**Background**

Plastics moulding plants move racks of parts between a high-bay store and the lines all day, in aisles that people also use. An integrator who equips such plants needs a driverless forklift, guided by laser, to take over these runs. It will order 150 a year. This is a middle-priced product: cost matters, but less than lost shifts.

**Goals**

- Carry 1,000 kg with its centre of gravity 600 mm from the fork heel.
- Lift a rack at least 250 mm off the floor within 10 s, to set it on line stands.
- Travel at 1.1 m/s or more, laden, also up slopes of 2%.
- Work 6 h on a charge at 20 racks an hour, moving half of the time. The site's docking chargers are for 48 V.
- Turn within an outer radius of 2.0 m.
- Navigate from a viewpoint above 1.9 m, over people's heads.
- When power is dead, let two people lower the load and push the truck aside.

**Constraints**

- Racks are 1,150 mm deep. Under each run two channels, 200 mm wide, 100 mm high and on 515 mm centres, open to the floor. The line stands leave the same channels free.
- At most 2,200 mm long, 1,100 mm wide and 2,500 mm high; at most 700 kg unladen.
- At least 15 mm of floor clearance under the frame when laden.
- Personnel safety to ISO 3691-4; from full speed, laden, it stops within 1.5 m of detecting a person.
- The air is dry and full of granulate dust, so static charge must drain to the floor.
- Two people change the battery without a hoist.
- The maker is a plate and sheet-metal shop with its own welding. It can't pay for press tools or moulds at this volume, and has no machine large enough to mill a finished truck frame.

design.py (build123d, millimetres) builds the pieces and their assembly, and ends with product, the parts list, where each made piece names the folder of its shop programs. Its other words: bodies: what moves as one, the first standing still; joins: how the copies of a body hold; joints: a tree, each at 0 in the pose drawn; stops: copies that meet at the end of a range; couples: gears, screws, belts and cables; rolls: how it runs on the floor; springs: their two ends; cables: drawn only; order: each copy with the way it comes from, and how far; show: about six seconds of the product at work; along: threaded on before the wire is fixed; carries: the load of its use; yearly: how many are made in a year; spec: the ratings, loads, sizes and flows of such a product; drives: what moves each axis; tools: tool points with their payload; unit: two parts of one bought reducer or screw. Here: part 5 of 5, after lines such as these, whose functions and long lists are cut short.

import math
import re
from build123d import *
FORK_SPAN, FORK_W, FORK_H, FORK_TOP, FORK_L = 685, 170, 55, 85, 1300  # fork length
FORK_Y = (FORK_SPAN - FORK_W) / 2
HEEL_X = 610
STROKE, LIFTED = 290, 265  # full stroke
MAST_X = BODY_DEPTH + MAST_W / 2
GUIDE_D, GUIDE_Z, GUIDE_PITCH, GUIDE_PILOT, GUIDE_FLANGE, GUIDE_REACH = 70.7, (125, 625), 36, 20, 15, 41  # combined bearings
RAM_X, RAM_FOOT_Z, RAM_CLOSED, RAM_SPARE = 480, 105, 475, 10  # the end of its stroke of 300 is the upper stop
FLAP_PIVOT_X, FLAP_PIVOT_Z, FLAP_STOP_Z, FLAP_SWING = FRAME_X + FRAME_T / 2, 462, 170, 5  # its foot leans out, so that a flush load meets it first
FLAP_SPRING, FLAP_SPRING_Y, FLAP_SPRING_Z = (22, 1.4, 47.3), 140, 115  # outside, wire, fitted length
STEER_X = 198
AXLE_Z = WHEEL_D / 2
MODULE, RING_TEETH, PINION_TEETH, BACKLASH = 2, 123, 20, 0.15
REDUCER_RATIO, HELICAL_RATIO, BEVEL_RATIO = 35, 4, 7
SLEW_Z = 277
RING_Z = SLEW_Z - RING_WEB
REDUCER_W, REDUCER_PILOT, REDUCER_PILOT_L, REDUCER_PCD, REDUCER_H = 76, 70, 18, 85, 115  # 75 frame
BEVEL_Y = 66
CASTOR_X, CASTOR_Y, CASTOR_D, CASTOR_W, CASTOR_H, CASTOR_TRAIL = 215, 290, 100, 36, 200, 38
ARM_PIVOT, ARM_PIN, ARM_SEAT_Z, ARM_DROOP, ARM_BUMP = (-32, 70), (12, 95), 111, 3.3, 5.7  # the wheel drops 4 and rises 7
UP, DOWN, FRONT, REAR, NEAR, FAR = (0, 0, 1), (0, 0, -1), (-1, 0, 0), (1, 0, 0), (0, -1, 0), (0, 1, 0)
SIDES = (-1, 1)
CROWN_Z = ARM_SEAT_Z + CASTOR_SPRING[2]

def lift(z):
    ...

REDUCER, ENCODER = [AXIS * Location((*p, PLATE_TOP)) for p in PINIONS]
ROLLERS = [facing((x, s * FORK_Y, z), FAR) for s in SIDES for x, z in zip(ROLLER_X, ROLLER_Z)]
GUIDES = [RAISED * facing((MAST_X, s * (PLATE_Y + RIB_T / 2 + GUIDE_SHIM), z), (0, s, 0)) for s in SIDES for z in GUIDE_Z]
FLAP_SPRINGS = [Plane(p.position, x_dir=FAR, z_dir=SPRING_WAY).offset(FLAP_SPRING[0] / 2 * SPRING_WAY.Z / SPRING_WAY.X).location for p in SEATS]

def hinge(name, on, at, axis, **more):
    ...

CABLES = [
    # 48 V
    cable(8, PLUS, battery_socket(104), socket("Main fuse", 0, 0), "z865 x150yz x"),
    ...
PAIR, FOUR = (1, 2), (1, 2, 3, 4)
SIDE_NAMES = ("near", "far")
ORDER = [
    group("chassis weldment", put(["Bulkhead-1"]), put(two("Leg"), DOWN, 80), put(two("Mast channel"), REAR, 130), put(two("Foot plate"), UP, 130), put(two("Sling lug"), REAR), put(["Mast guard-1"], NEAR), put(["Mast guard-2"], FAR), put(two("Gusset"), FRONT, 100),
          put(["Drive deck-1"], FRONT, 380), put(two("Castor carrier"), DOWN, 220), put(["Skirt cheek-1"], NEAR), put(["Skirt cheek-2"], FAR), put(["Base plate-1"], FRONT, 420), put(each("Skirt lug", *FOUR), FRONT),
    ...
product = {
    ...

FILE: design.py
    "joints": [
        hinge("steering", "chassis", (STEER_X, 0, SLEW_Z), UP, range=[-180, 180]),
        hinge("traction", "steering", (STEER_X, 0, AXLE_Z), NEAR),
        hinge("bevel shaft", "steering", (STEER_X, BEVEL_Y, 200), UP),
        hinge("traction rotor", "steering", (STEER_X, 0, RING_Z), UP),
        hinge("steering pinion", "chassis", REDUCER.position, UP),
        hinge("steering rotor", "chassis", (REDUCER * lift(REDUCER_H)).position, UP),
        hinge("encoder pinion", "chassis", ENCODER.position, UP),
        {"name": "lift", "type": "slide", "on": "chassis", "moves": "lift", "at": [MAST_X, 0, GUIDE_Z[0] + LIFTED], "axis": list(UP), "range": [-LIFTED, STROKE - LIFTED]},
        hinge("load flap", "lift", (FLAP_PIVOT_X, 0, FLAP_PIVOT_Z + LIFTED), FAR, range=[0, FLAP_SWING]),
        *[hinge(f"mast roller {k}", "lift", (p * lift(24)).position, FAR) for k, p in zip(FOUR, GUIDES)],
        *[hinge(f"load roller {k}", "chassis", p.position, NEAR) for k, p in zip(FOUR, ROLLERS)],
        *[joint for side, s in zip(SIDE_NAMES, SIDES) for joint in (
            hinge(f"{side} castor swivel", "chassis", (CASTOR_X, s * CASTOR_Y, CROWN_Z), UP),
            hinge(f"{side} castor springing", f"{side} castor swivel", (CASTOR_X + ARM_PIVOT[0], s * CASTOR_Y, ARM_PIVOT[1]), NEAR, range=[-ARM_DROOP, ARM_BUMP]),
            hinge(f"{side} castor wheel", f"{side} castor springing", (CASTOR_X + CASTOR_TRAIL, s * CASTOR_Y, CASTOR_D / 2), NEAR))],
    ],
    "stops": [
        {"joint": "lift", "at": -LIFTED, "between": ["Roller plate-1", "Foot plate-1"]},
        {"joint": "lift", "at": STROKE - LIFTED, "between": ["Lift cylinder rod-1", "Lift cylinder barrel-1"]},
        {"joint": "load flap", "at": 0, "between": ["Load flap-1", "Flap shoulder screw-3"]},
        {"joint": "load flap", "at": FLAP_SWING, "between": ["Spring spigot-1", "Spring seat screw-1"]},
        *[{"joint": f"{side} castor springing", "at": end, "between": [f"Castor arm-{k}", f"Castor fork-{k}"]} for k, side in zip(PAIR, SIDE_NAMES) for end in (-ARM_DROOP, ARM_BUMP)],
    ],
    "couples": [
        {"follows": "steering pinion", "drive": "steering", "ratio": -RING_TEETH / PINION_TEETH, "between": ["Steering pinion-1", "Ring gear-1"]},
        {"follows": "encoder pinion", "drive": "steering", "ratio": -RING_TEETH / PINION_TEETH, "between": ["Pinion-1", "Ring gear-1"]},
        {"follows": "steering rotor", "drive": "steering pinion", "ratio": REDUCER_RATIO, "between": ["Steering reducer input-1", "Steering reducer output-1"], "unit": True},
        {"follows": "bevel shaft", "drive": "traction", "ratio": BEVEL_RATIO, "between": ["Gearbox bevel shaft-1", "Gearbox output shaft-1"], "unit": True},
        {"follows": "traction rotor", "drive": "bevel shaft", "ratio": -HELICAL_RATIO, "between": ["Gearbox input pinion-1", "Gearbox bevel shaft-1"], "unit": True},
    ],
    "springs": [
        *[{"copy": f"Castor spring-{k}", "from": [f"{side} castor springing", [CASTOR_X + CASTOR_TRAIL, s * CASTOR_Y, ARM_SEAT_Z]], "to": [f"{side} castor swivel", [CASTOR_X + CASTOR_TRAIL, s * CASTOR_Y, CROWN_Z]]}
          for k, side, s in zip(PAIR, SIDE_NAMES, SIDES)],
        *[{"copy": f"Flap spring-{k}", "from": ["lift", list(p.position)], "to": ["load flap", list((p * lift(FLAP_SPRING[2])).position)]} for k, p in zip(PAIR, FLAP_SPRINGS)],
    ],
    "drives": [
        {"joint": "traction", "by": ["Traction motor-1", "Traction motor rotor-1"], "rated": 125, "peak": 375, "speed": 643, "brake": True, "with": "steering"},
        {"joint": "steering", "by": ["Steering motor-1", "Steering motor rotor-1"], "rated": 245, "peak": 490, "speed": 84},  # the drive limits the peak to what the teeth bear
        {"joint": "lift", "by": ["Lift cylinder barrel-1", "Lift cylinder rod-1"], "rated": 13500, "peak": 15000, "speed": 40, "brake": True},
    ],
    "tools": [{"on": "Fork-1", "at": [HEEL_X + 600, -FORK_Y, FORK_TOP + LIFTED], "payload_kg": 500}, {"on": "Fork-2", "at": [HEEL_X + 600, FORK_Y, FORK_TOP + LIFTED], "payload_kg": 500}],
    "carries": [{"on": ["Fork-1", "Fork-2"], "newtons": 9810}],
    "rolls": {"along": list(FRONT), "driven_by": "traction",
              "wheels": [["traction", "Drive tyre-1"], *[[f"load roller {k}", f"Load roller-{k}"] for k in FOUR], *[[f"{side} castor wheel", f"Castor wheel-{k}"] for k, side in zip(PAIR, SIDE_NAMES)]]},
    "cables": CABLES,
    "order": ORDER,
    "show": [
        {"move": {"lift": -LIFTED}, "seconds": 1.2},
        {"move": {"traction": -300}, "seconds": 1.2},
        {"move": {"load flap": FLAP_SWING}, "seconds": 0.2},
        {"move": {"lift": STROKE - LIFTED}, "seconds": 1.3},
        {"light": True, "seconds": 0.2},
        {"move": {"traction": 200}, "seconds": 1.5},
        {"move": {"steering": 90}, "seconds": 1.1},
    ],
    "spec": {"grams": 550000, "size": [1976, 1000, 2215], "volts": 48, "watts": 2900, "run_hours": 6,
             "flows": [{"of": "hydraulic oil", "bar": 120, "in": [RAM_X, 55, RAM_FOOT_Z + 76], "out": [RAM_X, 0, RAM_FOOT_Z + 100], "bore": 4}]},
}
